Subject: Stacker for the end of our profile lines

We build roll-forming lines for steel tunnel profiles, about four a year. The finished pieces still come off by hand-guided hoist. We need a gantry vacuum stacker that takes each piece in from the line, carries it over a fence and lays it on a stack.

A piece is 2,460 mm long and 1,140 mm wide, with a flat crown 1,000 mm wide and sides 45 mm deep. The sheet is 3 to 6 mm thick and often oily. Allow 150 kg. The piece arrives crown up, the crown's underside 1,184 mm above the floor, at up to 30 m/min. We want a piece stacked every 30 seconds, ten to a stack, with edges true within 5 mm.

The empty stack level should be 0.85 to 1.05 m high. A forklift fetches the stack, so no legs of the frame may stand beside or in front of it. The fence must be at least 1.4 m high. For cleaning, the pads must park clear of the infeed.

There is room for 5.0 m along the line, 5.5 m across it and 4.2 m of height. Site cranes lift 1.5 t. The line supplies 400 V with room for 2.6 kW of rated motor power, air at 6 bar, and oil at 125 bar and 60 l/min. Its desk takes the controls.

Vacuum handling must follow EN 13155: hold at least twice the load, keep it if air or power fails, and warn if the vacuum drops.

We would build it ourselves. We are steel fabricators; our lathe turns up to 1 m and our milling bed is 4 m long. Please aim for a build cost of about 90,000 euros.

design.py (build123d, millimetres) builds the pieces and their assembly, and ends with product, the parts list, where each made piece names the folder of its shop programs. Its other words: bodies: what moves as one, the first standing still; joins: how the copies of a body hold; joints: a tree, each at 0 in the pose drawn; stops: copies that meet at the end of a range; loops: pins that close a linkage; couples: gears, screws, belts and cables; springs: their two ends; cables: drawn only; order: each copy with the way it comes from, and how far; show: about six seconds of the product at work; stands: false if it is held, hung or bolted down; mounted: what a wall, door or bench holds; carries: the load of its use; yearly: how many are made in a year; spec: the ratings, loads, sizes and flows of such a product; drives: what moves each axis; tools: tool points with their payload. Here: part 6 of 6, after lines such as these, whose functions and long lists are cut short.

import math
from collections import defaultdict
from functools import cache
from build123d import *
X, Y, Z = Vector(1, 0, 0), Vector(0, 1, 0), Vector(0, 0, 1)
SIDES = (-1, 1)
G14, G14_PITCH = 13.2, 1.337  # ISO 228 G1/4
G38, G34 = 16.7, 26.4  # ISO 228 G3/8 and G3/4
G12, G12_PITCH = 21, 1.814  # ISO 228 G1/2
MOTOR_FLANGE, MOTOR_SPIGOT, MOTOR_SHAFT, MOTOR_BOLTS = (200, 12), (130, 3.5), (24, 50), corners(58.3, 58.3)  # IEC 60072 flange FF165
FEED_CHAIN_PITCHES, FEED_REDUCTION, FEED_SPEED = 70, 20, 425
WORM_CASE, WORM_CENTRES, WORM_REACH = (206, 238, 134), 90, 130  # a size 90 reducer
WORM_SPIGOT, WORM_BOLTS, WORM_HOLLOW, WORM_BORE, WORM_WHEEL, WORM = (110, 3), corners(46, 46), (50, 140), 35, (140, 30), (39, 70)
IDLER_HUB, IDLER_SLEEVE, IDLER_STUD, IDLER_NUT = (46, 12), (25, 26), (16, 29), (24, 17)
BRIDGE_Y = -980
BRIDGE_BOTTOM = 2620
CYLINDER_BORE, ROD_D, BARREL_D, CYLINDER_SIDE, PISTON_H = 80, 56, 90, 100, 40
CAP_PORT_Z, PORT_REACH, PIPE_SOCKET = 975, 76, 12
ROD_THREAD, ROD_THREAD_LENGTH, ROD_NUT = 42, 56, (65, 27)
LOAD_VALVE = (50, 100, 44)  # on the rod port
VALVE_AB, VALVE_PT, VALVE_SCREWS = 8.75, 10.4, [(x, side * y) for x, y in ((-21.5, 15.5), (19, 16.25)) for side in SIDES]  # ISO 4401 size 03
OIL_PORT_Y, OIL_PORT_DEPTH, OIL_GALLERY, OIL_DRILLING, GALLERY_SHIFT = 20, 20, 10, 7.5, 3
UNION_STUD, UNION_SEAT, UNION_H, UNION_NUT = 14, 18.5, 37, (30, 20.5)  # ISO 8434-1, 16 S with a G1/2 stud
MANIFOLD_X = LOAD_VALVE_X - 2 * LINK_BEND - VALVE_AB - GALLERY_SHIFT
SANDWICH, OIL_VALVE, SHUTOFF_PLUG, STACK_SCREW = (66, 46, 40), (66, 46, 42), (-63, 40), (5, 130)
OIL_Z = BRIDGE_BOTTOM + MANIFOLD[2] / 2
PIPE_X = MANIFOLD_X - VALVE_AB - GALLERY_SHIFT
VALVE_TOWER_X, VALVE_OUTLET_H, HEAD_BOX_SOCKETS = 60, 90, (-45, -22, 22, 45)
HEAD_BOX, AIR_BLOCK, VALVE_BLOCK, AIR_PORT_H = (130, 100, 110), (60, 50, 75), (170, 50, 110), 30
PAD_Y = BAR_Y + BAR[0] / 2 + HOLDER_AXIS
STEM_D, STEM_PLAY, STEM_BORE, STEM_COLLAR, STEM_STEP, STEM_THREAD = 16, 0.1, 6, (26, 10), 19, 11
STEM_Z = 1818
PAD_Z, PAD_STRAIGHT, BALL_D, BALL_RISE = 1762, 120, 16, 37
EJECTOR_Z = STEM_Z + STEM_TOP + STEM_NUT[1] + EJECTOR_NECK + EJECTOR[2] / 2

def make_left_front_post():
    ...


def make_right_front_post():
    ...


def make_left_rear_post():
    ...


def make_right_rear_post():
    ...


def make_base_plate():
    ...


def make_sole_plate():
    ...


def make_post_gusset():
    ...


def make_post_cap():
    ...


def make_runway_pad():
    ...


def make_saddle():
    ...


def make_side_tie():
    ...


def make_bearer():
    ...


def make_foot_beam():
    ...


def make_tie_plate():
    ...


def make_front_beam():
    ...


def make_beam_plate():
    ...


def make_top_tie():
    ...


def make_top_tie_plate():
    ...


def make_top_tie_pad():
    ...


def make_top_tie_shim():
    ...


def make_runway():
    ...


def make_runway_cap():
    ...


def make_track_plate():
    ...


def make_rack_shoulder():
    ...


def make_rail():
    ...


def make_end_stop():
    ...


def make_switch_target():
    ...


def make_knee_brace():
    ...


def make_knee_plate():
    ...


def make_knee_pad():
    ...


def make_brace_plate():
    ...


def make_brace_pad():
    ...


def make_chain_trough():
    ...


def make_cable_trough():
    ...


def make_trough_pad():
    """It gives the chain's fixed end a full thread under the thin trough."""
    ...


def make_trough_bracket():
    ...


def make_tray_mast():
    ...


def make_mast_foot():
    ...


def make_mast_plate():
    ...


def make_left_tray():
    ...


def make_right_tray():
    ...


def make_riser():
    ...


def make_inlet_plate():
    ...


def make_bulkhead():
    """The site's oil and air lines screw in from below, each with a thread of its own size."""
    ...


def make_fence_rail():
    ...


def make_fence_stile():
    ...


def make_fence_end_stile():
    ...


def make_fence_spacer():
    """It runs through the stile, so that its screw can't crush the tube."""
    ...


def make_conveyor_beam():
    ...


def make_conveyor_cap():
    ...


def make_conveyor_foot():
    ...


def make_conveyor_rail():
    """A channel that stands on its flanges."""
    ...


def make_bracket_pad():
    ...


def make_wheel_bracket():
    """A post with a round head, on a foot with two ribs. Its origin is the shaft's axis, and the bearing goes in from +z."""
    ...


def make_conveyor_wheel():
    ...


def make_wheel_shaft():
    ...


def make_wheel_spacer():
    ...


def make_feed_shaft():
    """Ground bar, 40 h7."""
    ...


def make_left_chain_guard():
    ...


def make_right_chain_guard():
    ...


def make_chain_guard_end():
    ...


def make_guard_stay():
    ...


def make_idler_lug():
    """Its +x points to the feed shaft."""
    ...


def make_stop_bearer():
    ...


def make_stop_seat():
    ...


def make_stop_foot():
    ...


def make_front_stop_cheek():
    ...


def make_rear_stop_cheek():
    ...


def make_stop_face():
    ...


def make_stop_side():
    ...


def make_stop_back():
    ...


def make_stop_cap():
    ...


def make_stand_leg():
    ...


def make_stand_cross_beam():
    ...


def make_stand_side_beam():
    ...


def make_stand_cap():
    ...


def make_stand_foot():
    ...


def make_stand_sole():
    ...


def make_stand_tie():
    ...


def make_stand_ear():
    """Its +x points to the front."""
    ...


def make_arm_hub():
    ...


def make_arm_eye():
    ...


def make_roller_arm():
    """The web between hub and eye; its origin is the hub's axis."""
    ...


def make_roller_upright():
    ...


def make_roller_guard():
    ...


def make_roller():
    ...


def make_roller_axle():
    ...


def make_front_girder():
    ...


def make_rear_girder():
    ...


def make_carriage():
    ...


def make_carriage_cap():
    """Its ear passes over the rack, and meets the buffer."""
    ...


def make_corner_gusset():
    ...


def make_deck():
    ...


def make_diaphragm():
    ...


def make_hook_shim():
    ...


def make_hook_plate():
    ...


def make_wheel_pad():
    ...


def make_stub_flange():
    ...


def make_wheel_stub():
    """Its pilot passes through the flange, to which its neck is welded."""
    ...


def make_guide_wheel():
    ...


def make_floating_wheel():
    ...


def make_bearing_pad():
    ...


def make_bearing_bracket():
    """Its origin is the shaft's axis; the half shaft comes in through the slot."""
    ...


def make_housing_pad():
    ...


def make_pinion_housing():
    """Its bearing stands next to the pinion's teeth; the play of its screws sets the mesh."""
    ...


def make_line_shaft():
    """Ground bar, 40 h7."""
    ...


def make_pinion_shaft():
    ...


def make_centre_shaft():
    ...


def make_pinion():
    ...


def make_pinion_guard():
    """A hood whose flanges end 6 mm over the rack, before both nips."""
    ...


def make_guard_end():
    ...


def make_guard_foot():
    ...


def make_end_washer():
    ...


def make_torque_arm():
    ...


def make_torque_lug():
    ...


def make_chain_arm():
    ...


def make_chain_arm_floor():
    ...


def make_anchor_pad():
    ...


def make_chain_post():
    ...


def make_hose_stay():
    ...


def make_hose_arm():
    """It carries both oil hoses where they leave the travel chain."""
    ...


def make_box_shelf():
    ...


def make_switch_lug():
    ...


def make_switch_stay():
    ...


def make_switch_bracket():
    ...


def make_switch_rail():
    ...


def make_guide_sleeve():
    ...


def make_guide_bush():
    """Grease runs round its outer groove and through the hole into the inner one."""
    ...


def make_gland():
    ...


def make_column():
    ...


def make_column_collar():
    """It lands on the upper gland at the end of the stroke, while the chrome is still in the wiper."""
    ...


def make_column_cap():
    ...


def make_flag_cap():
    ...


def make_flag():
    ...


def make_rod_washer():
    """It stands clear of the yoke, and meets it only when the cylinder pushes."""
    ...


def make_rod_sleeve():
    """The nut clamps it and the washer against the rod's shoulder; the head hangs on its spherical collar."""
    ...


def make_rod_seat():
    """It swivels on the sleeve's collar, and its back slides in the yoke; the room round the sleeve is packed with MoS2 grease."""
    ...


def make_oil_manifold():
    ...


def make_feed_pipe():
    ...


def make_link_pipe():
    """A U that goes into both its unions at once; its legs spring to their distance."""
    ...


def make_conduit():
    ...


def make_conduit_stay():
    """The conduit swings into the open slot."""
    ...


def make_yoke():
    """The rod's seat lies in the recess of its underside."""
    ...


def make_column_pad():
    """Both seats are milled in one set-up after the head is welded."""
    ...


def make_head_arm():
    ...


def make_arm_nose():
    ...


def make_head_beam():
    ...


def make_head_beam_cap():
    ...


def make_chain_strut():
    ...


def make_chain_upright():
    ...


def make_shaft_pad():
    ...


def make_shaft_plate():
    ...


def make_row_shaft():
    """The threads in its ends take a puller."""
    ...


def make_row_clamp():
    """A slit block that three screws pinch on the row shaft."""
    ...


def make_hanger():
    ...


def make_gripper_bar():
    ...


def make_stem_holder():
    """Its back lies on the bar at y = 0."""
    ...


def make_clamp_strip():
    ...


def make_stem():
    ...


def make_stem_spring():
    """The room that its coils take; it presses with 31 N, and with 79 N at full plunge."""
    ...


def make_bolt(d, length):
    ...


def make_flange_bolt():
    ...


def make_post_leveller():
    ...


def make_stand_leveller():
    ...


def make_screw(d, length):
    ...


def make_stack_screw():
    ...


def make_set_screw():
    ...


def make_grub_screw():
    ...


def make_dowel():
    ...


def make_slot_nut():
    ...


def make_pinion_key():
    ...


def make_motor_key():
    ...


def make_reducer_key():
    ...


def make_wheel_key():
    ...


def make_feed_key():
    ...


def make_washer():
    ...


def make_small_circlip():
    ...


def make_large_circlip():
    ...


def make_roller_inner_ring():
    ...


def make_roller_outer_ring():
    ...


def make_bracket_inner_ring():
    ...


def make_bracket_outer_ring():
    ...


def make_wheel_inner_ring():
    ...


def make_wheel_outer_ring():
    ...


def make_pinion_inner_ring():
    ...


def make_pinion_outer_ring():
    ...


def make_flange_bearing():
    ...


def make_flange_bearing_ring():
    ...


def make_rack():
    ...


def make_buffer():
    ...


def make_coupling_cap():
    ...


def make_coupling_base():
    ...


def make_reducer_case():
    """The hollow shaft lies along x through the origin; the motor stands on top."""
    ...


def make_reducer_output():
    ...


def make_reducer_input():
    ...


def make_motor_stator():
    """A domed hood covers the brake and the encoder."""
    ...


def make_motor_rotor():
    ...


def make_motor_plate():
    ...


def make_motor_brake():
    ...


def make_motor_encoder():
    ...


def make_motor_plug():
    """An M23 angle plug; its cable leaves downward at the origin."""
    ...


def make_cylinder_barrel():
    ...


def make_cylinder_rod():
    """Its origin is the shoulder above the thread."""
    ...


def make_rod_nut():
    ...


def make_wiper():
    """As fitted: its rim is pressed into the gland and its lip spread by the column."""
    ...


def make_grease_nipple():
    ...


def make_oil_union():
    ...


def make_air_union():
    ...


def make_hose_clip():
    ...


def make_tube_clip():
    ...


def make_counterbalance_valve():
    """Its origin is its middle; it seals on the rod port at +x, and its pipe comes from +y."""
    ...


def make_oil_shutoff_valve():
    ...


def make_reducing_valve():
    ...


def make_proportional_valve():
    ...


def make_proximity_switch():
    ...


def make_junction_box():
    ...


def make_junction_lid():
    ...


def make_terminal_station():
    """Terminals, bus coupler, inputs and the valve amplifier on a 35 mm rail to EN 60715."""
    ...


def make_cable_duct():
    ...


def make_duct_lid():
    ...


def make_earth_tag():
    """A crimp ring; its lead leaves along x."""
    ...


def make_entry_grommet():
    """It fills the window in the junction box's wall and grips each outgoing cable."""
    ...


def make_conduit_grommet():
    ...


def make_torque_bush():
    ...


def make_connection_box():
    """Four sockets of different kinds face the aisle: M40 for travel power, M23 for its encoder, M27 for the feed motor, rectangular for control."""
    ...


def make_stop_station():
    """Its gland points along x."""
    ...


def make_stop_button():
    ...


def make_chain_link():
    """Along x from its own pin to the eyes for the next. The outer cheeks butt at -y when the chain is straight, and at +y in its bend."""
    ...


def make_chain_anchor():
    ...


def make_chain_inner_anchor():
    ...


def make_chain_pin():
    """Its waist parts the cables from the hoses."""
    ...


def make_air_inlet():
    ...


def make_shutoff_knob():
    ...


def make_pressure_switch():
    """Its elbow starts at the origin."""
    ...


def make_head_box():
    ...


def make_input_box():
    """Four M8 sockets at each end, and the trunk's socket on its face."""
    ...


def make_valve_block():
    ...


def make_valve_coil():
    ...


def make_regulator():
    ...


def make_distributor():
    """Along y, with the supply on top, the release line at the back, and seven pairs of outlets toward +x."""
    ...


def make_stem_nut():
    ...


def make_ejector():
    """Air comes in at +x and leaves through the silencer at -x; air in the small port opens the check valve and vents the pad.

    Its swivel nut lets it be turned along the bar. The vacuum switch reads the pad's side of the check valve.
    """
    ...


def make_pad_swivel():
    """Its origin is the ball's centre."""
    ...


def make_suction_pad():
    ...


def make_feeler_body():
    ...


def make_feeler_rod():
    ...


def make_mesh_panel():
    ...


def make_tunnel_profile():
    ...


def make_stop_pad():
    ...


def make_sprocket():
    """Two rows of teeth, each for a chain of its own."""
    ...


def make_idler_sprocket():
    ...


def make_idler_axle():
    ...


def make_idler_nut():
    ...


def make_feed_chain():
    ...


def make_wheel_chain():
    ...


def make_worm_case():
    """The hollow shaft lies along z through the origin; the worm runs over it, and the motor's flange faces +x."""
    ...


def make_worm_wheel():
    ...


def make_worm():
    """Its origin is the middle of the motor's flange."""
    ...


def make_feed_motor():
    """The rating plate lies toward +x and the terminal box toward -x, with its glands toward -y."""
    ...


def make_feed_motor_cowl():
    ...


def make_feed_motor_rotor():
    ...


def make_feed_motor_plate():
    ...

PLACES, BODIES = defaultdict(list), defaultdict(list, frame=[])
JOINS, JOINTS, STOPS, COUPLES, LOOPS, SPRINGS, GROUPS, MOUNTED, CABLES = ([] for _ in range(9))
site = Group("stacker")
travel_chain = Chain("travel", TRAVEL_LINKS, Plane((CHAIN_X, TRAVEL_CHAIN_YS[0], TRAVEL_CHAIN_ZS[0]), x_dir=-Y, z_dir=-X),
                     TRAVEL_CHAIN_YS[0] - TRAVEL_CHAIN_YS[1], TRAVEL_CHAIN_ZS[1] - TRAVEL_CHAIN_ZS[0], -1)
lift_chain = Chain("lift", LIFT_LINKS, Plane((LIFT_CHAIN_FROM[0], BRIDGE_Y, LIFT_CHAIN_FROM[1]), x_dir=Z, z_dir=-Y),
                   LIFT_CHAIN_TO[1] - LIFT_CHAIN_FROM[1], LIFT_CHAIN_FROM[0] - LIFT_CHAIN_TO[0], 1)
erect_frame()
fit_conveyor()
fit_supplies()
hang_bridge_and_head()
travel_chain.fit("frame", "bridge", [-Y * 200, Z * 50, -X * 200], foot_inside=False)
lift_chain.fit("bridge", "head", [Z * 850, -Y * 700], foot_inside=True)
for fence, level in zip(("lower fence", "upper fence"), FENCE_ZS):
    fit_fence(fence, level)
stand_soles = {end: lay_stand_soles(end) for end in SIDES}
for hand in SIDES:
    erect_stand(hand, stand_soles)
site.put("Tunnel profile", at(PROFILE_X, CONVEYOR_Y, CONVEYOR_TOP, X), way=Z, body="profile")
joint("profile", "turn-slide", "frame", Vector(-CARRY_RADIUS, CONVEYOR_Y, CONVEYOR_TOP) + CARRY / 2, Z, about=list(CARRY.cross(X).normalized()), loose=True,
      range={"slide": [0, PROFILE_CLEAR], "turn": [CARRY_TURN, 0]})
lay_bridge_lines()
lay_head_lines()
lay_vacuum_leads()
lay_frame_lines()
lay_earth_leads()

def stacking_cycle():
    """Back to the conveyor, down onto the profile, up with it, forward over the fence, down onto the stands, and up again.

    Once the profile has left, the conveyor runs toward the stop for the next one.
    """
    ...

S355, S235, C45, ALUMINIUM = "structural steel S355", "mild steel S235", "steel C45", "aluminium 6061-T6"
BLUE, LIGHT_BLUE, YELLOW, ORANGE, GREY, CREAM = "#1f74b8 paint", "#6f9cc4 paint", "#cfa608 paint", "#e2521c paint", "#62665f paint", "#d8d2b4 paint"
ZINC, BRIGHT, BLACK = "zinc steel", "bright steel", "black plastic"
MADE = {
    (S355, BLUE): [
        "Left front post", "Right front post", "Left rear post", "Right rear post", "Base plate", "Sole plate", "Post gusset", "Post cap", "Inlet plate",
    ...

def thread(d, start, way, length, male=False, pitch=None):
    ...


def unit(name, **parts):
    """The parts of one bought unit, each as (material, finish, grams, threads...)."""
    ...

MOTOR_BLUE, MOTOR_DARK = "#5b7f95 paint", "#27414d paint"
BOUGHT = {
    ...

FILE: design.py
    **unit("hydraulic tie-rod cylinder 80/56 x 850, head flange 83 x 149, cushioned, 160 bar, with position transducer and 35 bar counterbalance valve on the rod port",
           Cylinder_barrel=("steel", GREY, 24000, thread(G12, (-CYLINDER_SIDE / 2, 0, CAP_PORT_Z), X, OIL_PORT_DEPTH, pitch=G12_PITCH)),
           Counterbalance_valve=("steel", ZINC, 1600, thread(G12, (0, LOAD_VALVE[1] / 2, 0), -Y, OIL_PORT_DEPTH, pitch=G12_PITCH)),
           Cylinder_rod=("steel, hard chromed", "chrome", 27000, thread(ROD_THREAD, (0, 0, 0), -Z, ROD_THREAD_LENGTH, male=True, pitch=2))),
    **unit("low self-locking hexagon nut M42 x 2", Rod_nut=("steel", "blackened steel", 480, thread(ROD_THREAD, (0, 0, 0), Z, ROD_NUT[1], pitch=2))),
    **unit("rubber end grommet for 12 mm conduit", Conduit_grommet=("rubber", "black rubber", 1)),
    **unit("polyurethane rod wiper 80 x 92 x 8", Wiper=("TPU", BLACK, 14)),
    **unit("cone lubricating nipple M8 x 1", Grease_nipple=("steel", ZINC, 4.4, thread(8, (0, 0, 0), -Z, 5.5, male=True, pitch=1))),
    **unit("cutting-ring stud union 16 S, G1/2, ISO 8434-1", Oil_union=("steel", ZINC, 160, thread(G12, (0, 0, 0), -Z, UNION_STUD, male=True, pitch=G12_PITCH))),
    **unit("push-in fitting 12 mm, G3/8", Air_union=("brass", BRIGHT, 45, thread(G38, (0, 0, 0), -Z, 9, male=True, pitch=G14_PITCH))),
    **unit("cushioned hose clamp DIN 3016-1, for 20 mm, M6", Hose_clip=("steel", ZINC, 16)),
    **unit("cushioned hose clamp DIN 3016-1, for 12 mm, M6", Tube_clip=("steel", ZINC, 11)),
    **unit("sandwich seat valve in P, normally shut, ISO 4401 size 03, 60 l/min, 24 V 1.1 A", Oil_shutoff_valve=("steel", ZINC, 1300)),
    **unit("sandwich pressure-reducing valve in A, 20 bar, with reverse check, ISO 4401 size 03, 60 l/min", Reducing_valve=("steel", ZINC, 950)),
    **unit("socket screw M5 x 130, 10.9, from the bolt kit for a size 03 valve on two sandwich plates", Stack_screw=("steel", "blackened steel", 22, thread(STACK_SCREW[0], -Z * STACK_SCREW[1], Z, 22, male=True))),
    **unit("proportional directional valve 4/3, 2:1 spool, ISO 4401 size 03, 60 l/min, 24 V 1.5 A", Proportional_valve=("cast iron", "dark grey paint", 2000)),
    **unit("inductive proximity switch 40 x 40, 24 V PNP, M12 socket", Proximity_switch=("PBT-GF30", "#e8741a plastic", 150)),
    **unit("terminal box 400 x 300 x 150, IP65, with earth and fuse terminals, 24 V bus station and valve amplifier",
           Junction_box=("steel", CREAM, 4200), Junction_lid=("steel", CREAM, 1600), Terminal_station=("PA6 V0", "grey plastic", 1200),
           Entry_grommet=("rubber", "black rubber", 10)),
    **unit("crimp ring terminal M6 for 10 mm2, toothed", Earth_tag=("copper", ZINC, 5)),
    **unit("wiring duct 80 x 38 with lid", Cable_duct=("PVC", BLACK, 335), Duct_lid=("PVC", BLACK, 180)),
    **unit("connection box 400 V 16 A, IP65, with four coded sockets, glands, earth terminals and 24 V bus station", Connection_box=("aluminium", CREAM, 2600)),
    **unit("emergency stop station, 2 NC, 24 V", Stop_station=("PC V0", "#e3c21a plastic", 160), Stop_button=("PA6", "#c0281e plastic", 40)),
    **unit("self-supporting energy chain 83 x 49 inside, pitch 70, radius 135", Chain_link=("PA6-GF30", BLACK, 85), Chain_anchor=("PA6-GF30", BLACK, 92),
           Chain_inner_anchor=("PA6-GF30", BLACK, 92), Chain_pin=("PA6", "#e3c21a plastic", 2.5)),
    **unit("lockable air shut-off valve G3/8 with 24 V pressure switch",
           Air_inlet=("aluminium", "aluminium", 420), Shutoff_knob=("PA6", "#c23b22 plastic", 40), Pressure_switch=("PBT-GF30", "grey plastic", 110)),
    **unit("remote I/O box 24 V 4 A, IP67, M12 sockets", Head_box=("PC V0", "grey plastic", 700)),
    **unit("sensor distribution box 24 V, IP67, eight M8 sockets", Input_box=("PBT-GF30", BLACK, 130)),
    **unit("valve block with two 5/2 solenoid valves, spring return, 24 V 3 W",
           Valve_block=("aluminium", "aluminium", 1100, *[thread(12, (side * VALVE_TOWER_X, 0, VALVE_BLOCK[2]), -Z, 14, pitch=1) for side in SIDES]),
           Valve_coil=("steel and copper in PA6", BLACK, 140, thread(12, (0, 0, 0), -Z, 12, male=True, pitch=1))),
    **unit("pressure regulator G3/8 with gauge, 0 to 10 bar", Regulator=("aluminium", "aluminium", 550)),
    **unit("push-in distributor with two galleries: 12 mm to seven 8 mm, 4 mm to seven 4 mm, self-sealing", Distributor=("aluminium", "aluminium", 260)),
    **unit("vacuum ejector G1/4 with silencer, check valve, pilot release port, swivel nut and 24 V vacuum switch, 85 kPa at 5 bar",
           Ejector=("aluminium", "aluminium", 85, thread(G14, (0, 0, 0), Z, STEM_THREAD, pitch=G14_PITCH))),
    **unit("oval bellows suction pad 180 x 60, nitrile, on a ball swivel G1/4",
           Suction_pad=("rubber NBR", "#1f3319 plastic", 210), Pad_swivel=("steel", ZINC, 30, thread(G14, (0, 0, STEM_Z - PAD_Z - BALL_RISE), Z, STEM_THREAD - 3, male=True, pitch=G14_PITCH))),
    **unit("plunger feeler switch, 80 mm stroke, 24 V", Feeler_body=("brass", BRIGHT, 150), Feeler_rod=("steel", "blackened steel", 160)),
    **unit("welded wire mesh 35 x 35 x 3, cut to size", Mesh_panel=(S235, BLUE, 2350)),
    **unit("three-phase motor IEC 90 B5, 400 V 1.1 kW, 7.4 N m, 1420 rpm, 2.6 A, with thermistor and built-in 24 V incremental encoder",
           Feed_motor=("aluminium and steel", MOTOR_DARK, 8700), Feed_motor_rotor=("steel", BRIGHT, 3600), Feed_motor_cowl=("aluminium", MOTOR_DARK, 340),
           Feed_motor_plate=("aluminium", "aluminium", 8)),
    **unit("worm reducer size 90, 20:1, 350 N m, hollow shaft 35, input flange IEC 90 B5",
           Worm_case=("aluminium", MOTOR_DARK, 7200, *[thread(10, (WORM_REACH, WORM_CENTRES + y, z), -X, MOTOR_FLANGE[1]) for y, z in MOTOR_BOLTS],
                      *[thread(10, (x, y, WORM_CASE[2] / 2), -Z, 20) for x, y in WORM_BOLTS]),
           Worm_wheel=("steel and bronze", BRIGHT, 4300), Worm=("steel", BRIGHT, 1500)),
    **unit("double simplex sprocket 08B-1, 16 teeth, bore 25 H7 with keyway 8", Sprocket=(C45, "blackened steel", 480)),
    **unit("idler sprocket set 08B-1, 16 teeth, on a sealed ball bearing, 9.5 kN, with spacer and axle bolt M16", Idler_sprocket=(C45, "blackened steel", 185),
           Idler_axle=("steel", ZINC, 185, thread(IDLER_STUD[0], (0, 0, 0), -Z, IDLER_STUD[1], male=True, pitch=2))),
    **unit("self-locking flange nut EN 1664 M16, 8", Idler_nut=("steel", ZINC, 50, thread(IDLER_STUD[0], (0, 0, 0), Z, IDLER_NUT[1], pitch=2))),
    **unit("roller chain 08B-1, 156 links with connecting link, 18 kN", Feed_chain=("steel", "blackened steel", 1390)),
    **unit("roller chain 08B-1, 86 links with connecting link, 18 kN", Wheel_chain=("steel", "blackened steel", 765)),
    **unit("polyurethane buffer plate 160 x 140 x 15, 90 Shore A, with two steel sleeves for M8", Stop_pad=("TPU", "#b5303a plastic", 410)),
}


def copies(name, piece):
    return [place * piece for place in PLACES[name]]


if __name__ == "__main__":
    assembly = Compound(children=[
        *copies("Left front post", make_left_front_post()),  # Left front post
        *copies("Right front post", make_right_front_post()),  # Right front post
        *copies("Left rear post", make_left_rear_post()),  # Left rear post
        *copies("Right rear post", make_right_rear_post()),  # Right rear post
        *copies("Base plate", make_base_plate()),  # Base plate
        *copies("Sole plate", make_sole_plate()),  # Sole plate
        *copies("Post gusset", make_post_gusset()),  # Post gusset
        *copies("Post cap", make_post_cap()),  # Post cap
        *copies("Inlet plate", make_inlet_plate()),  # Inlet plate
        *copies("Side tie", make_side_tie()),  # Side tie
        *copies("Bearer", make_bearer()),  # Bearer
        *copies("Foot beam", make_foot_beam()),  # Foot beam
        *copies("Tie plate", make_tie_plate()),  # Tie plate
        *copies("Front beam", make_front_beam()),  # Front beam
        *copies("Beam plate", make_beam_plate()),  # Beam plate
        *copies("Top tie", make_top_tie()),  # Top tie
        *copies("Top tie plate", make_top_tie_plate()),  # Top tie plate
        *copies("Top tie pad", make_top_tie_pad()),  # Top tie pad
        *copies("Runway", make_runway()),  # Runway
        *copies("Runway cap", make_runway_cap()),  # Runway cap
        *copies("Runway pad", make_runway_pad()),  # Runway pad
        *copies("Saddle", make_saddle()),  # Saddle
        *copies("Track plate", make_track_plate()),  # Track plate
        *copies("Rail", make_rail()),  # Rail
        *copies("Rack shoulder", make_rack_shoulder()),  # Rack shoulder
        *copies("End stop", make_end_stop()),  # End stop
        *copies("Switch target", make_switch_target()),  # Switch target
        *copies("Trough bracket", make_trough_bracket()),  # Trough bracket
        *copies("Trough pad", make_trough_pad()),  # Trough pad
        *copies("Mast foot", make_mast_foot()),  # Mast foot
        *copies("Tray mast", make_tray_mast()),  # Tray mast
        *copies("Mast plate", make_mast_plate()),  # Mast plate
        *copies("Knee brace", make_knee_brace()),  # Knee brace
        *copies("Knee plate", make_knee_plate()),  # Knee plate
        *copies("Knee pad", make_knee_pad()),  # Knee pad
        *copies("Brace plate", make_brace_plate()),  # Brace plate
        *copies("Brace pad", make_brace_pad()),  # Brace pad
        *copies("Conveyor beam", make_conveyor_beam()),  # Conveyor beam
        *copies("Conveyor cap", make_conveyor_cap()),  # Conveyor cap
        *copies("Conveyor foot", make_conveyor_foot()),  # Conveyor foot
        *copies("Stop bearer", make_stop_bearer()),  # Stop bearer
        *copies("Stop seat", make_stop_seat()),  # Stop seat
        *copies("Idler lug", make_idler_lug()),  # Idler lug
        *copies("Stand leg", make_stand_leg()),  # Stand leg
        *copies("Stand cross beam", make_stand_cross_beam()),  # Stand cross beam
        *copies("Stand side beam", make_stand_side_beam()),  # Stand side beam
        *copies("Stand cap", make_stand_cap()),  # Stand cap
        *copies("Stand foot", make_stand_foot()),  # Stand foot
        *copies("Stand sole", make_stand_sole()),  # Stand sole
        *copies("Stand ear", make_stand_ear()),  # Stand ear
        *copies("Roller arm", make_roller_arm()),  # Roller arm
        *copies("Arm hub", make_arm_hub()),  # Arm hub
        *copies("Arm eye", make_arm_eye()),  # Arm eye
        *copies("Roller upright", make_roller_upright()),  # Roller upright
        *copies("Roller guard", make_roller_guard()),  # Roller guard
        *copies("Chain trough", make_chain_trough()),  # Chain trough
        *copies("Cable trough", make_cable_trough()),  # Cable trough

        *copies("Fence rail", make_fence_rail()),  # Fence rail
        *copies("Fence stile", make_fence_stile()),  # Fence stile
        *copies("Fence end stile", make_fence_end_stile()),  # Fence end stile
        *copies("Fence spacer", make_fence_spacer()),  # Fence spacer
        *copies("Left chain guard", make_left_chain_guard()),  # Left chain guard
        *copies("Right chain guard", make_right_chain_guard()),  # Right chain guard
        *copies("Chain guard end", make_chain_guard_end()),  # Chain guard end
        *copies("Guard stay", make_guard_stay()),  # Guard stay
        *copies("Wheel bracket", make_wheel_bracket()),  # Wheel bracket
        *copies("Front girder", make_front_girder()),  # Front girder
        *copies("Rear girder", make_rear_girder()),  # Rear girder
        *copies("Carriage", make_carriage()),  # Carriage
        *copies("Carriage cap", make_carriage_cap()),  # Carriage cap
        *copies("Corner gusset", make_corner_gusset()),  # Corner gusset
        *copies("Deck", make_deck()),  # Deck
        *copies("Diaphragm", make_diaphragm()),  # Diaphragm
        *copies("Guide sleeve", make_guide_sleeve()),  # Guide sleeve
        *copies("Hook shim", make_hook_shim()),  # Hook shim
        *copies("Hook plate", make_hook_plate()),  # Hook plate
        *copies("Wheel pad", make_wheel_pad()),  # Wheel pad
        *copies("Bearing pad", make_bearing_pad()),  # Bearing pad
        *copies("Bearing bracket", make_bearing_bracket()),  # Bearing bracket
        *copies("Torque lug", make_torque_lug()),  # Torque lug
        *copies("Torque arm", make_torque_arm()),  # Torque arm
        *copies("Chain arm", make_chain_arm()),  # Chain arm
        *copies("Chain arm floor", make_chain_arm_floor()),  # Chain arm floor
        *copies("Anchor pad", make_anchor_pad()),  # Anchor pad
        *copies("Chain post", make_chain_post()),  # Chain post
        *copies("Box shelf", make_box_shelf()),  # Box shelf
        *copies("Switch lug", make_switch_lug()),  # Switch lug
        *copies("Switch stay", make_switch_stay()),  # Switch stay
        *copies("Switch bracket", make_switch_bracket()),  # Switch bracket
        *copies("Conduit stay", make_conduit_stay()),  # Conduit stay
        *copies("Column cap", make_column_cap()),  # Column cap
        *copies("Flag cap", make_flag_cap()),  # Flag cap
        *copies("Flag", make_flag()),  # Flag
        *copies("Yoke", make_yoke()),  # Yoke
        *copies("Rod washer", make_rod_washer()),  # Rod washer
        *copies("Rod sleeve", make_rod_sleeve()),  # Rod sleeve
        *copies("Rod seat", make_rod_seat()),  # Rod seat
        *copies("Column pad", make_column_pad()),  # Column pad
        *copies("Head arm", make_head_arm()),  # Head arm
        *copies("Arm nose", make_arm_nose()),  # Arm nose
        *copies("Head beam", make_head_beam()),  # Head beam
        *copies("Head beam cap", make_head_beam_cap()),  # Head beam cap
        *copies("Chain strut", make_chain_strut()),  # Chain strut
        *copies("Chain upright", make_chain_upright()),  # Chain upright
        *copies("Shaft pad", make_shaft_pad()),  # Shaft pad
        *copies("Housing pad", make_housing_pad()),  # Housing pad
        *copies("Hose stay", make_hose_stay()),  # Hose stay
        *copies("Hose arm", make_hose_arm()),  # Hose arm
        *copies("Conveyor rail", make_conveyor_rail()),  # Conveyor rail
        *copies("Bracket pad", make_bracket_pad()),  # Bracket pad
        *copies("Stop face", make_stop_face()),  # Stop face
        *copies("Stop side", make_stop_side()),  # Stop side
        *copies("Stop back", make_stop_back()),  # Stop back
        *copies("Stop cap", make_stop_cap()),  # Stop cap
        *copies("Front stop cheek", make_front_stop_cheek()),  # Front stop cheek
        *copies("Rear stop cheek", make_rear_stop_cheek()),  # Rear stop cheek
        *copies("Stop foot", make_stop_foot()),  # Stop foot
        *copies("Pinion guard", make_pinion_guard()),  # Pinion guard
        *copies("Guard end", make_guard_end()),  # Guard end
        *copies("Guard foot", make_guard_foot()),  # Guard foot
        *copies("Stand tie", make_stand_tie()),  # Stand tie
        *copies("Oil manifold", make_oil_manifold()),  # Oil manifold
        *copies("Bulkhead", make_bulkhead()),  # Bulkhead
        *copies("Pinion housing", make_pinion_housing()),  # Pinion housing
        *copies("Clamp strip", make_clamp_strip()),  # Clamp strip
        *copies("Shaft plate", make_shaft_plate()),  # Shaft plate
        *copies("Switch rail", make_switch_rail()),  # Switch rail
        *copies("End washer", make_end_washer()),  # End washer
        *copies("Gland", make_gland()),  # Gland
        *copies("Column collar", make_column_collar()),  # Column collar
        *copies("Roller", make_roller()),  # Roller
        *copies("Feed pipe", make_feed_pipe()),  # Feed pipe
        *copies("Link pipe", make_link_pipe()),  # Link pipe
        *copies("Conduit", make_conduit()),  # Conduit
        *copies("Wheel spacer", make_wheel_spacer()),  # Wheel spacer
        *copies("Left tray", make_left_tray()),  # Left tray
        *copies("Right tray", make_right_tray()),  # Right tray
        *copies("Riser", make_riser()),  # Riser
        *copies("Top tie shim", make_top_tie_shim()),  # Top tie shim
        *copies("Roller axle", make_roller_axle()),  # Roller axle
        *copies("Centre shaft", make_centre_shaft()),  # Centre shaft
        *copies("Line shaft", make_line_shaft()),  # Line shaft
        *copies("Pinion shaft", make_pinion_shaft()),  # Pinion shaft
        *copies("Row shaft", make_row_shaft()),  # Row shaft
        *copies("Wheel shaft", make_wheel_shaft()),  # Wheel shaft
        *copies("Feed shaft", make_feed_shaft()),  # Feed shaft
        *copies("Conveyor wheel", make_conveyor_wheel()),  # Conveyor wheel
        *copies("Guide wheel", make_guide_wheel()),  # Guide wheel
        *copies("Floating wheel", make_floating_wheel()),  # Floating wheel
        *copies("Wheel stub", make_wheel_stub()),  # Wheel stub
        *copies("Stub flange", make_stub_flange()),  # Stub flange
        *copies("Column", make_column()),  # Column
        *copies("Pinion", make_pinion()),  # Pinion
        *copies("Guide bush", make_guide_bush()),  # Guide bush
        *copies("Stem", make_stem()),  # Stem
        *copies("Stem spring", make_stem_spring()),  # Stem spring
        *copies("Row clamp", make_row_clamp()),  # Row clamp
        *copies("Hanger", make_hanger()),  # Hanger
        *copies("Stem holder", make_stem_holder()),  # Stem holder
        *copies("Gripper bar", make_gripper_bar()),  # Gripper bar
        *copies("Set screw", make_set_screw()),  # Set screw
        *copies("Grub screw", make_grub_screw()),  # Grub screw
        *copies("Dowel", make_dowel()),  # Dowel
        *copies("Roller inner ring", make_roller_inner_ring()),  # Roller inner ring
        *copies("Roller outer ring", make_roller_outer_ring()),  # Roller outer ring
        *copies("Bracket inner ring", make_bracket_inner_ring()),  # Bracket inner ring
        *copies("Bracket outer ring", make_bracket_outer_ring()),  # Bracket outer ring
        *copies("Washer", make_washer()),  # Washer
        *copies("Small circlip", make_small_circlip()),  # Small circlip
        *copies("Large circlip", make_large_circlip()),  # Large circlip
        *copies("Tunnel profile", make_tunnel_profile()),  # Tunnel profile
        *copies("Wheel inner ring", make_wheel_inner_ring()),  # Wheel inner ring
        *copies("Wheel outer ring", make_wheel_outer_ring()),  # Wheel outer ring
        *copies("Pinion inner ring", make_pinion_inner_ring()),  # Pinion inner ring
        *copies("Pinion outer ring", make_pinion_outer_ring()),  # Pinion outer ring
        *copies("Flange bolt", make_flange_bolt()),  # Flange bolt
        *copies("Stem nut", make_stem_nut()),  # Stem nut
        *copies("Flange bearing", make_flange_bearing()),  # Flange bearing
        *copies("Flange bearing ring", make_flange_bearing_ring()),  # Flange bearing ring
        *copies("Post leveller", make_post_leveller()),  # Post leveller
        *copies("Stand leveller", make_stand_leveller()),  # Stand leveller
        *copies("Slot nut", make_slot_nut()),  # Slot nut
        *copies("Motor key", make_motor_key()),  # Motor key
        *copies("Wheel key", make_wheel_key()),  # Wheel key
        *copies("Feed key", make_feed_key()),  # Feed key
        *copies("Pinion key", make_pinion_key()),  # Pinion key
        *copies("Reducer key", make_reducer_key()),  # Reducer key
        *copies("Rack", make_rack()),  # Rack
        *copies("Buffer", make_buffer()),  # Buffer
        *copies("Coupling cap", make_coupling_cap()),  # Coupling cap
        *copies("Coupling base", make_coupling_base()),  # Coupling base
        *copies("Reducer case", make_reducer_case()),  # Reducer case
        *copies("Reducer output", make_reducer_output()),  # Reducer output
        *copies("Reducer input", make_reducer_input()),  # Reducer input
        *copies("Motor stator", make_motor_stator()),  # Motor stator
        *copies("Motor rotor", make_motor_rotor()),  # Motor rotor
        *copies("Motor brake", make_motor_brake()),  # Motor brake
        *copies("Motor encoder", make_motor_encoder()),  # Motor encoder
        *copies("Motor plug", make_motor_plug()),  # Motor plug
        *copies("Motor plate", make_motor_plate()),  # Motor plate
        *copies("Torque bush", make_torque_bush()),  # Torque bush
        *copies("Cylinder barrel", make_cylinder_barrel()),  # Cylinder barrel
        *copies("Counterbalance valve", make_counterbalance_valve()),  # Counterbalance valve
        *copies("Cylinder rod", make_cylinder_rod()),  # Cylinder rod
        *copies("Rod nut", make_rod_nut()),  # Rod nut
        *copies("Conduit grommet", make_conduit_grommet()),  # Conduit grommet
        *copies("Wiper", make_wiper()),  # Wiper
        *copies("Grease nipple", make_grease_nipple()),  # Grease nipple
        *copies("Oil union", make_oil_union()),  # Oil union
        *copies("Air union", make_air_union()),  # Air union
        *copies("Hose clip", make_hose_clip()),  # Hose clip
        *copies("Tube clip", make_tube_clip()),  # Tube clip
        *copies("Oil shutoff valve", make_oil_shutoff_valve()),  # Oil shutoff valve
        *copies("Reducing valve", make_reducing_valve()),  # Reducing valve
        *copies("Stack screw", make_stack_screw()),  # Stack screw
        *copies("Proportional valve", make_proportional_valve()),  # Proportional valve
        *copies("Proximity switch", make_proximity_switch()),  # Proximity switch
        *copies("Junction box", make_junction_box()),  # Junction box
        *copies("Junction lid", make_junction_lid()),  # Junction lid
        *copies("Terminal station", make_terminal_station()),  # Terminal station
        *copies("Entry grommet", make_entry_grommet()),  # Entry grommet
        *copies("Earth tag", make_earth_tag()),  # Earth tag
        *copies("Cable duct", make_cable_duct()),  # Cable duct
        *copies("Duct lid", make_duct_lid()),  # Duct lid
        *copies("Connection box", make_connection_box()),  # Connection box
        *copies("Stop station", make_stop_station()),  # Stop station
        *copies("Stop button", make_stop_button()),  # Stop button
        *copies("Chain link", make_chain_link()),  # Chain link
        *copies("Chain anchor", make_chain_anchor()),  # Chain anchor
        *copies("Chain inner anchor", make_chain_inner_anchor()),  # Chain inner anchor
        *copies("Chain pin", make_chain_pin()),  # Chain pin
        *copies("Air inlet", make_air_inlet()),  # Air inlet
        *copies("Shutoff knob", make_shutoff_knob()),  # Shutoff knob
        *copies("Pressure switch", make_pressure_switch()),  # Pressure switch
        *copies("Head box", make_head_box()),  # Head box
        *copies("Input box", make_input_box()),  # Input box
        *copies("Valve block", make_valve_block()),  # Valve block
        *copies("Valve coil", make_valve_coil()),  # Valve coil
        *copies("Regulator", make_regulator()),  # Regulator
        *copies("Distributor", make_distributor()),  # Distributor
        *copies("Ejector", make_ejector()),  # Ejector
        *copies("Suction pad", make_suction_pad()),  # Suction pad
        *copies("Pad swivel", make_pad_swivel()),  # Pad swivel
        *copies("Feeler body", make_feeler_body()),  # Feeler body
        *copies("Feeler rod", make_feeler_rod()),  # Feeler rod
        *copies("Mesh panel", make_mesh_panel()),  # Mesh panel
        *copies("Feed motor", make_feed_motor()),  # Feed motor
        *copies("Feed motor rotor", make_feed_motor_rotor()),  # Feed motor rotor
        *copies("Feed motor cowl", make_feed_motor_cowl()),  # Feed motor cowl
        *copies("Feed motor plate", make_feed_motor_plate()),  # Feed motor plate
        *copies("Worm case", make_worm_case()),  # Worm case
        *copies("Worm wheel", make_worm_wheel()),  # Worm wheel
        *copies("Worm", make_worm()),  # Worm
        *copies("Sprocket", make_sprocket()),  # Sprocket
        *copies("Idler sprocket", make_idler_sprocket()),  # Idler sprocket
        *copies("Idler axle", make_idler_axle()),  # Idler axle
        *copies("Idler nut", make_idler_nut()),  # Idler nut
        *copies("Feed chain", make_feed_chain()),  # Feed chain
        *copies("Wheel chain", make_wheel_chain()),  # Wheel chain
        *copies("Stop pad", make_stop_pad()),  # Stop pad
        *copies("Bolt M10x25", make_bolt(10, 25)),  # Bolt M10x25
        *copies("Bolt M10x30", make_bolt(10, 30)),  # Bolt M10x30
        *copies("Bolt M10x45", make_bolt(10, 45)),  # Bolt M10x45
        *copies("Bolt M10x50", make_bolt(10, 50)),  # Bolt M10x50
        *copies("Bolt M12x30", make_bolt(12, 30)),  # Bolt M12x30
        *copies("Bolt M12x35", make_bolt(12, 35)),  # Bolt M12x35
        *copies("Bolt M12x45", make_bolt(12, 45)),  # Bolt M12x45
        *copies("Bolt M14x30", make_bolt(14, 30)),  # Bolt M14x30
        *copies("Bolt M16x40", make_bolt(16, 40)),  # Bolt M16x40
        *copies("Screw M5x8", make_screw(5, 8)),  # Screw M5x8
        *copies("Screw M5x12", make_screw(5, 12)),  # Screw M5x12
        *copies("Screw M5x50", make_screw(5, 50)),  # Screw M5x50
        *copies("Screw M6x10", make_screw(6, 10)),  # Screw M6x10
        *copies("Screw M6x12", make_screw(6, 12)),  # Screw M6x12
        *copies("Screw M6x16", make_screw(6, 16)),  # Screw M6x16
        *copies("Screw M6x20", make_screw(6, 20)),  # Screw M6x20
        *copies("Screw M6x25", make_screw(6, 25)),  # Screw M6x25
        *copies("Screw M8x20", make_screw(8, 20)),  # Screw M8x20
        *copies("Screw M8x25", make_screw(8, 25)),  # Screw M8x25
        *copies("Screw M8x30", make_screw(8, 30)),  # Screw M8x30
        *copies("Screw M8x60", make_screw(8, 60)),  # Screw M8x60
        *copies("Screw M8x100", make_screw(8, 100)),  # Screw M8x100
        *copies("Screw M10x25", make_screw(10, 25)),  # Screw M10x25
        *copies("Screw M10x40", make_screw(10, 40)),  # Screw M10x40
        *copies("Screw M10x70", make_screw(10, 70)),  # Screw M10x70
        *copies("Screw M12x45", make_screw(12, 45)),  # Screw M12x45
    ])

product = {
    "name": "Gantry vacuum stacker for roll-formed profiles",
    "yearly": 4,
    "pieces": {name: {"folder": name.lower().replace(" ", "_"), "material": material, "finish": finish} for (material, finish), names in MADE.items() for name in names} | BOUGHT,
    "bodies": BODIES,
    # Welds are MAG fillets. Screws on bridge and head get threadlocker, and G threads a sealant; neither is listed as a join
    "joins": JOINS,
    "joints": JOINTS,
    "stops": STOPS,
    "couples": COUPLES,
    "loops": LOOPS,
    "springs": SPRINGS,
    "drives": [
        # 4.8 N m (12 at peak) x 20 x 0.95 on a pitch radius of 45; 3000 rpm gives 707 mm/s.
        {"joint": "travel", "by": ["Motor stator-1", "Motor rotor-1"], "rated": 2000, "peak": 5000, "speed": 700, "brake": True},
        # Up: 25.6 cm2 at 32 bar, 125 bar at stall; full speed with the payload takes 31 l/min at 93 bar, against 35 bar in A.
        # Down: 50.3 cm2, held to 10 kN by the reducing valve in A. The brake is the counterbalance valve on the rod port
        {"joint": "lift", "by": ["Cylinder barrel-1", "Cylinder rod-1"], "rated": 8000, "peak": 30000, "speed": 200, "brake": True},
        # 7.4 N m (1.5 times that from its inverter) x 20 x 0.8; 71 rpm gives 33 m/min at the treads, and a fifth of that up to the stop.
        {"joint": "feed", "by": ["Feed motor-1", "Feed motor rotor-1"], "rated": 118, "peak": 175, "speed": FEED_SPEED},
    ],
    "tools": [{"on": "Yoke-1", "at": [0, BRIDGE_Y, PAD_Z], "payload_kg": 150}],
    # The control desk is a cabinet of its own. Cables start at the connection box on the right rear post, oil and air at the bulkhead.
    # 400 V, 3.4 A (8.5 A peak) from the desk's servo drive: "power", 4 x 1.5 mm2, through the junction box to the motor.
    # 400 V, 2.6 A (3.9 A peak) from the desk's inverter: "feed power", 4 x 1.5 mm2 with its earth core, to the conveyor's motor.
    # 24 V, 0.8 A from the drive's brake output: the pair in "power", to the spring brake.
    # 10 V, 0.2 A from the drive's feedback input: "encoder", to the absolute encoder and the winding's thermistor.
    # 24 V, 2 A and the field bus from the desk's supply, for stations, sensors and air valves, and 24 V, 6 A (9 A peak) through its
    #   safety relay, for what moves: both by the control socket, and on by "control" to the terminal station and the head box.
    #   Connection box: inputs for the conveyor motor's encoder and thermistor ("feed encoder") and the arrival switch; both stop stations.
    #   Terminal station: amplifier to the proportional valve ("valve", 1.5 A); the oil shut-off valve ("shut-off", 1.1 A);
    #   inputs for the cylinder's transducer, the slow-down switch and both overtravel switches.
    #   Head box: outputs to both air valves (0.13 A each); inputs for the pressure switch, the feeler and, through the two input
    #   boxes and their trunks, the 13 vacuum switches.
    # The desk protects each drive with a 10 A breaker, and the 24 V rails with a 4 A and a 10 A fuse. Beside the earth core of "power",
    #   10 mm2 runs from the desk to the frame, on through the travel chain ("earth") to the bridge, and by a strap to the motor
    #   (EN 61800-5-1); the head carries 24 V only.
    # Oil, 125 bar, 60 l/min from the line's unit: "pressure" and "return", hoses DN 12 to EN 857 1SC, 160 bar.
    # Air, 6 bar: "air", through the shut-off valve and the regulator to one 5/2 valve for each row. At rest it feeds the
    #   ejectors; energised it feeds the release tubes, and the pads let go. Without air the check valves keep the vacuum.
    # The head comes down on the conveyor only once the arrival switch has seen the profile, and lifts only once every pad reads 60 kPa.
    #   The desk shows each pad; if one falls below that, its horn and beacon warn, and the profile is set down (EN 13155).
    # Both stop stations, the desk's own, and the guards still to come round the stands open the desk's safety relay by two
    #   contacts each: torque off, brake on, conveyor off, oil shut off and its valve centred, vacuum kept.
    "cables": CABLES,  # the ties that hold them in the trays and at both ends of each chain are not drawn
    "order": GROUPS + site.steps,
    "show": stacking_cycle(),
    "stands": False,
    # On site each foot is levelled and grouted, and bonded anchors pass through its empty holes: three M20 at a post, two M16 at a stand's foot.
    "mounted": MOUNTED,
    "carries": [{"on": ["Gripper bar-1", "Gripper bar-2"], "newtons": 1500}, {"on": [f"Roller-{k}" for k in range(1, 5)], "newtons": 15000}],  # one profile; a stack of ten
    "spec": {
        "grams": 4150000,  # both estimates: 3600 kg for gantry and stands, 550 kg for fences, conveyor and cable ways
        "volts": 400,
        "watts": 2600,
        "flows": [
            {"of": "air", "bar": 0.6, "in": [0, BRIDGE_Y - PAD_Y, PAD_Z + BALL_RISE], "out": [0, BRIDGE_Y - PAD_Y, EJECTOR_Z - 5], "bore": 4},
            {"of": "oil", "bar": 125, "in": [MANIFOLD_X + VALVE_AB, BRIDGE_Y - 40, OIL_Z], "out": [-CYLINDER_SIDE / 2, BRIDGE_Y, OIL_Z], "bore": 7},
            {"of": "oil", "bar": 125, "in": [PIPE_X, BRIDGE_Y - 40, OIL_Z], "out": [-CYLINDER_SIDE / 2, BRIDGE_Y, BRIDGE_BOTTOM + CAP_PORT_Z], "bore": 7},
        ],
    },
}
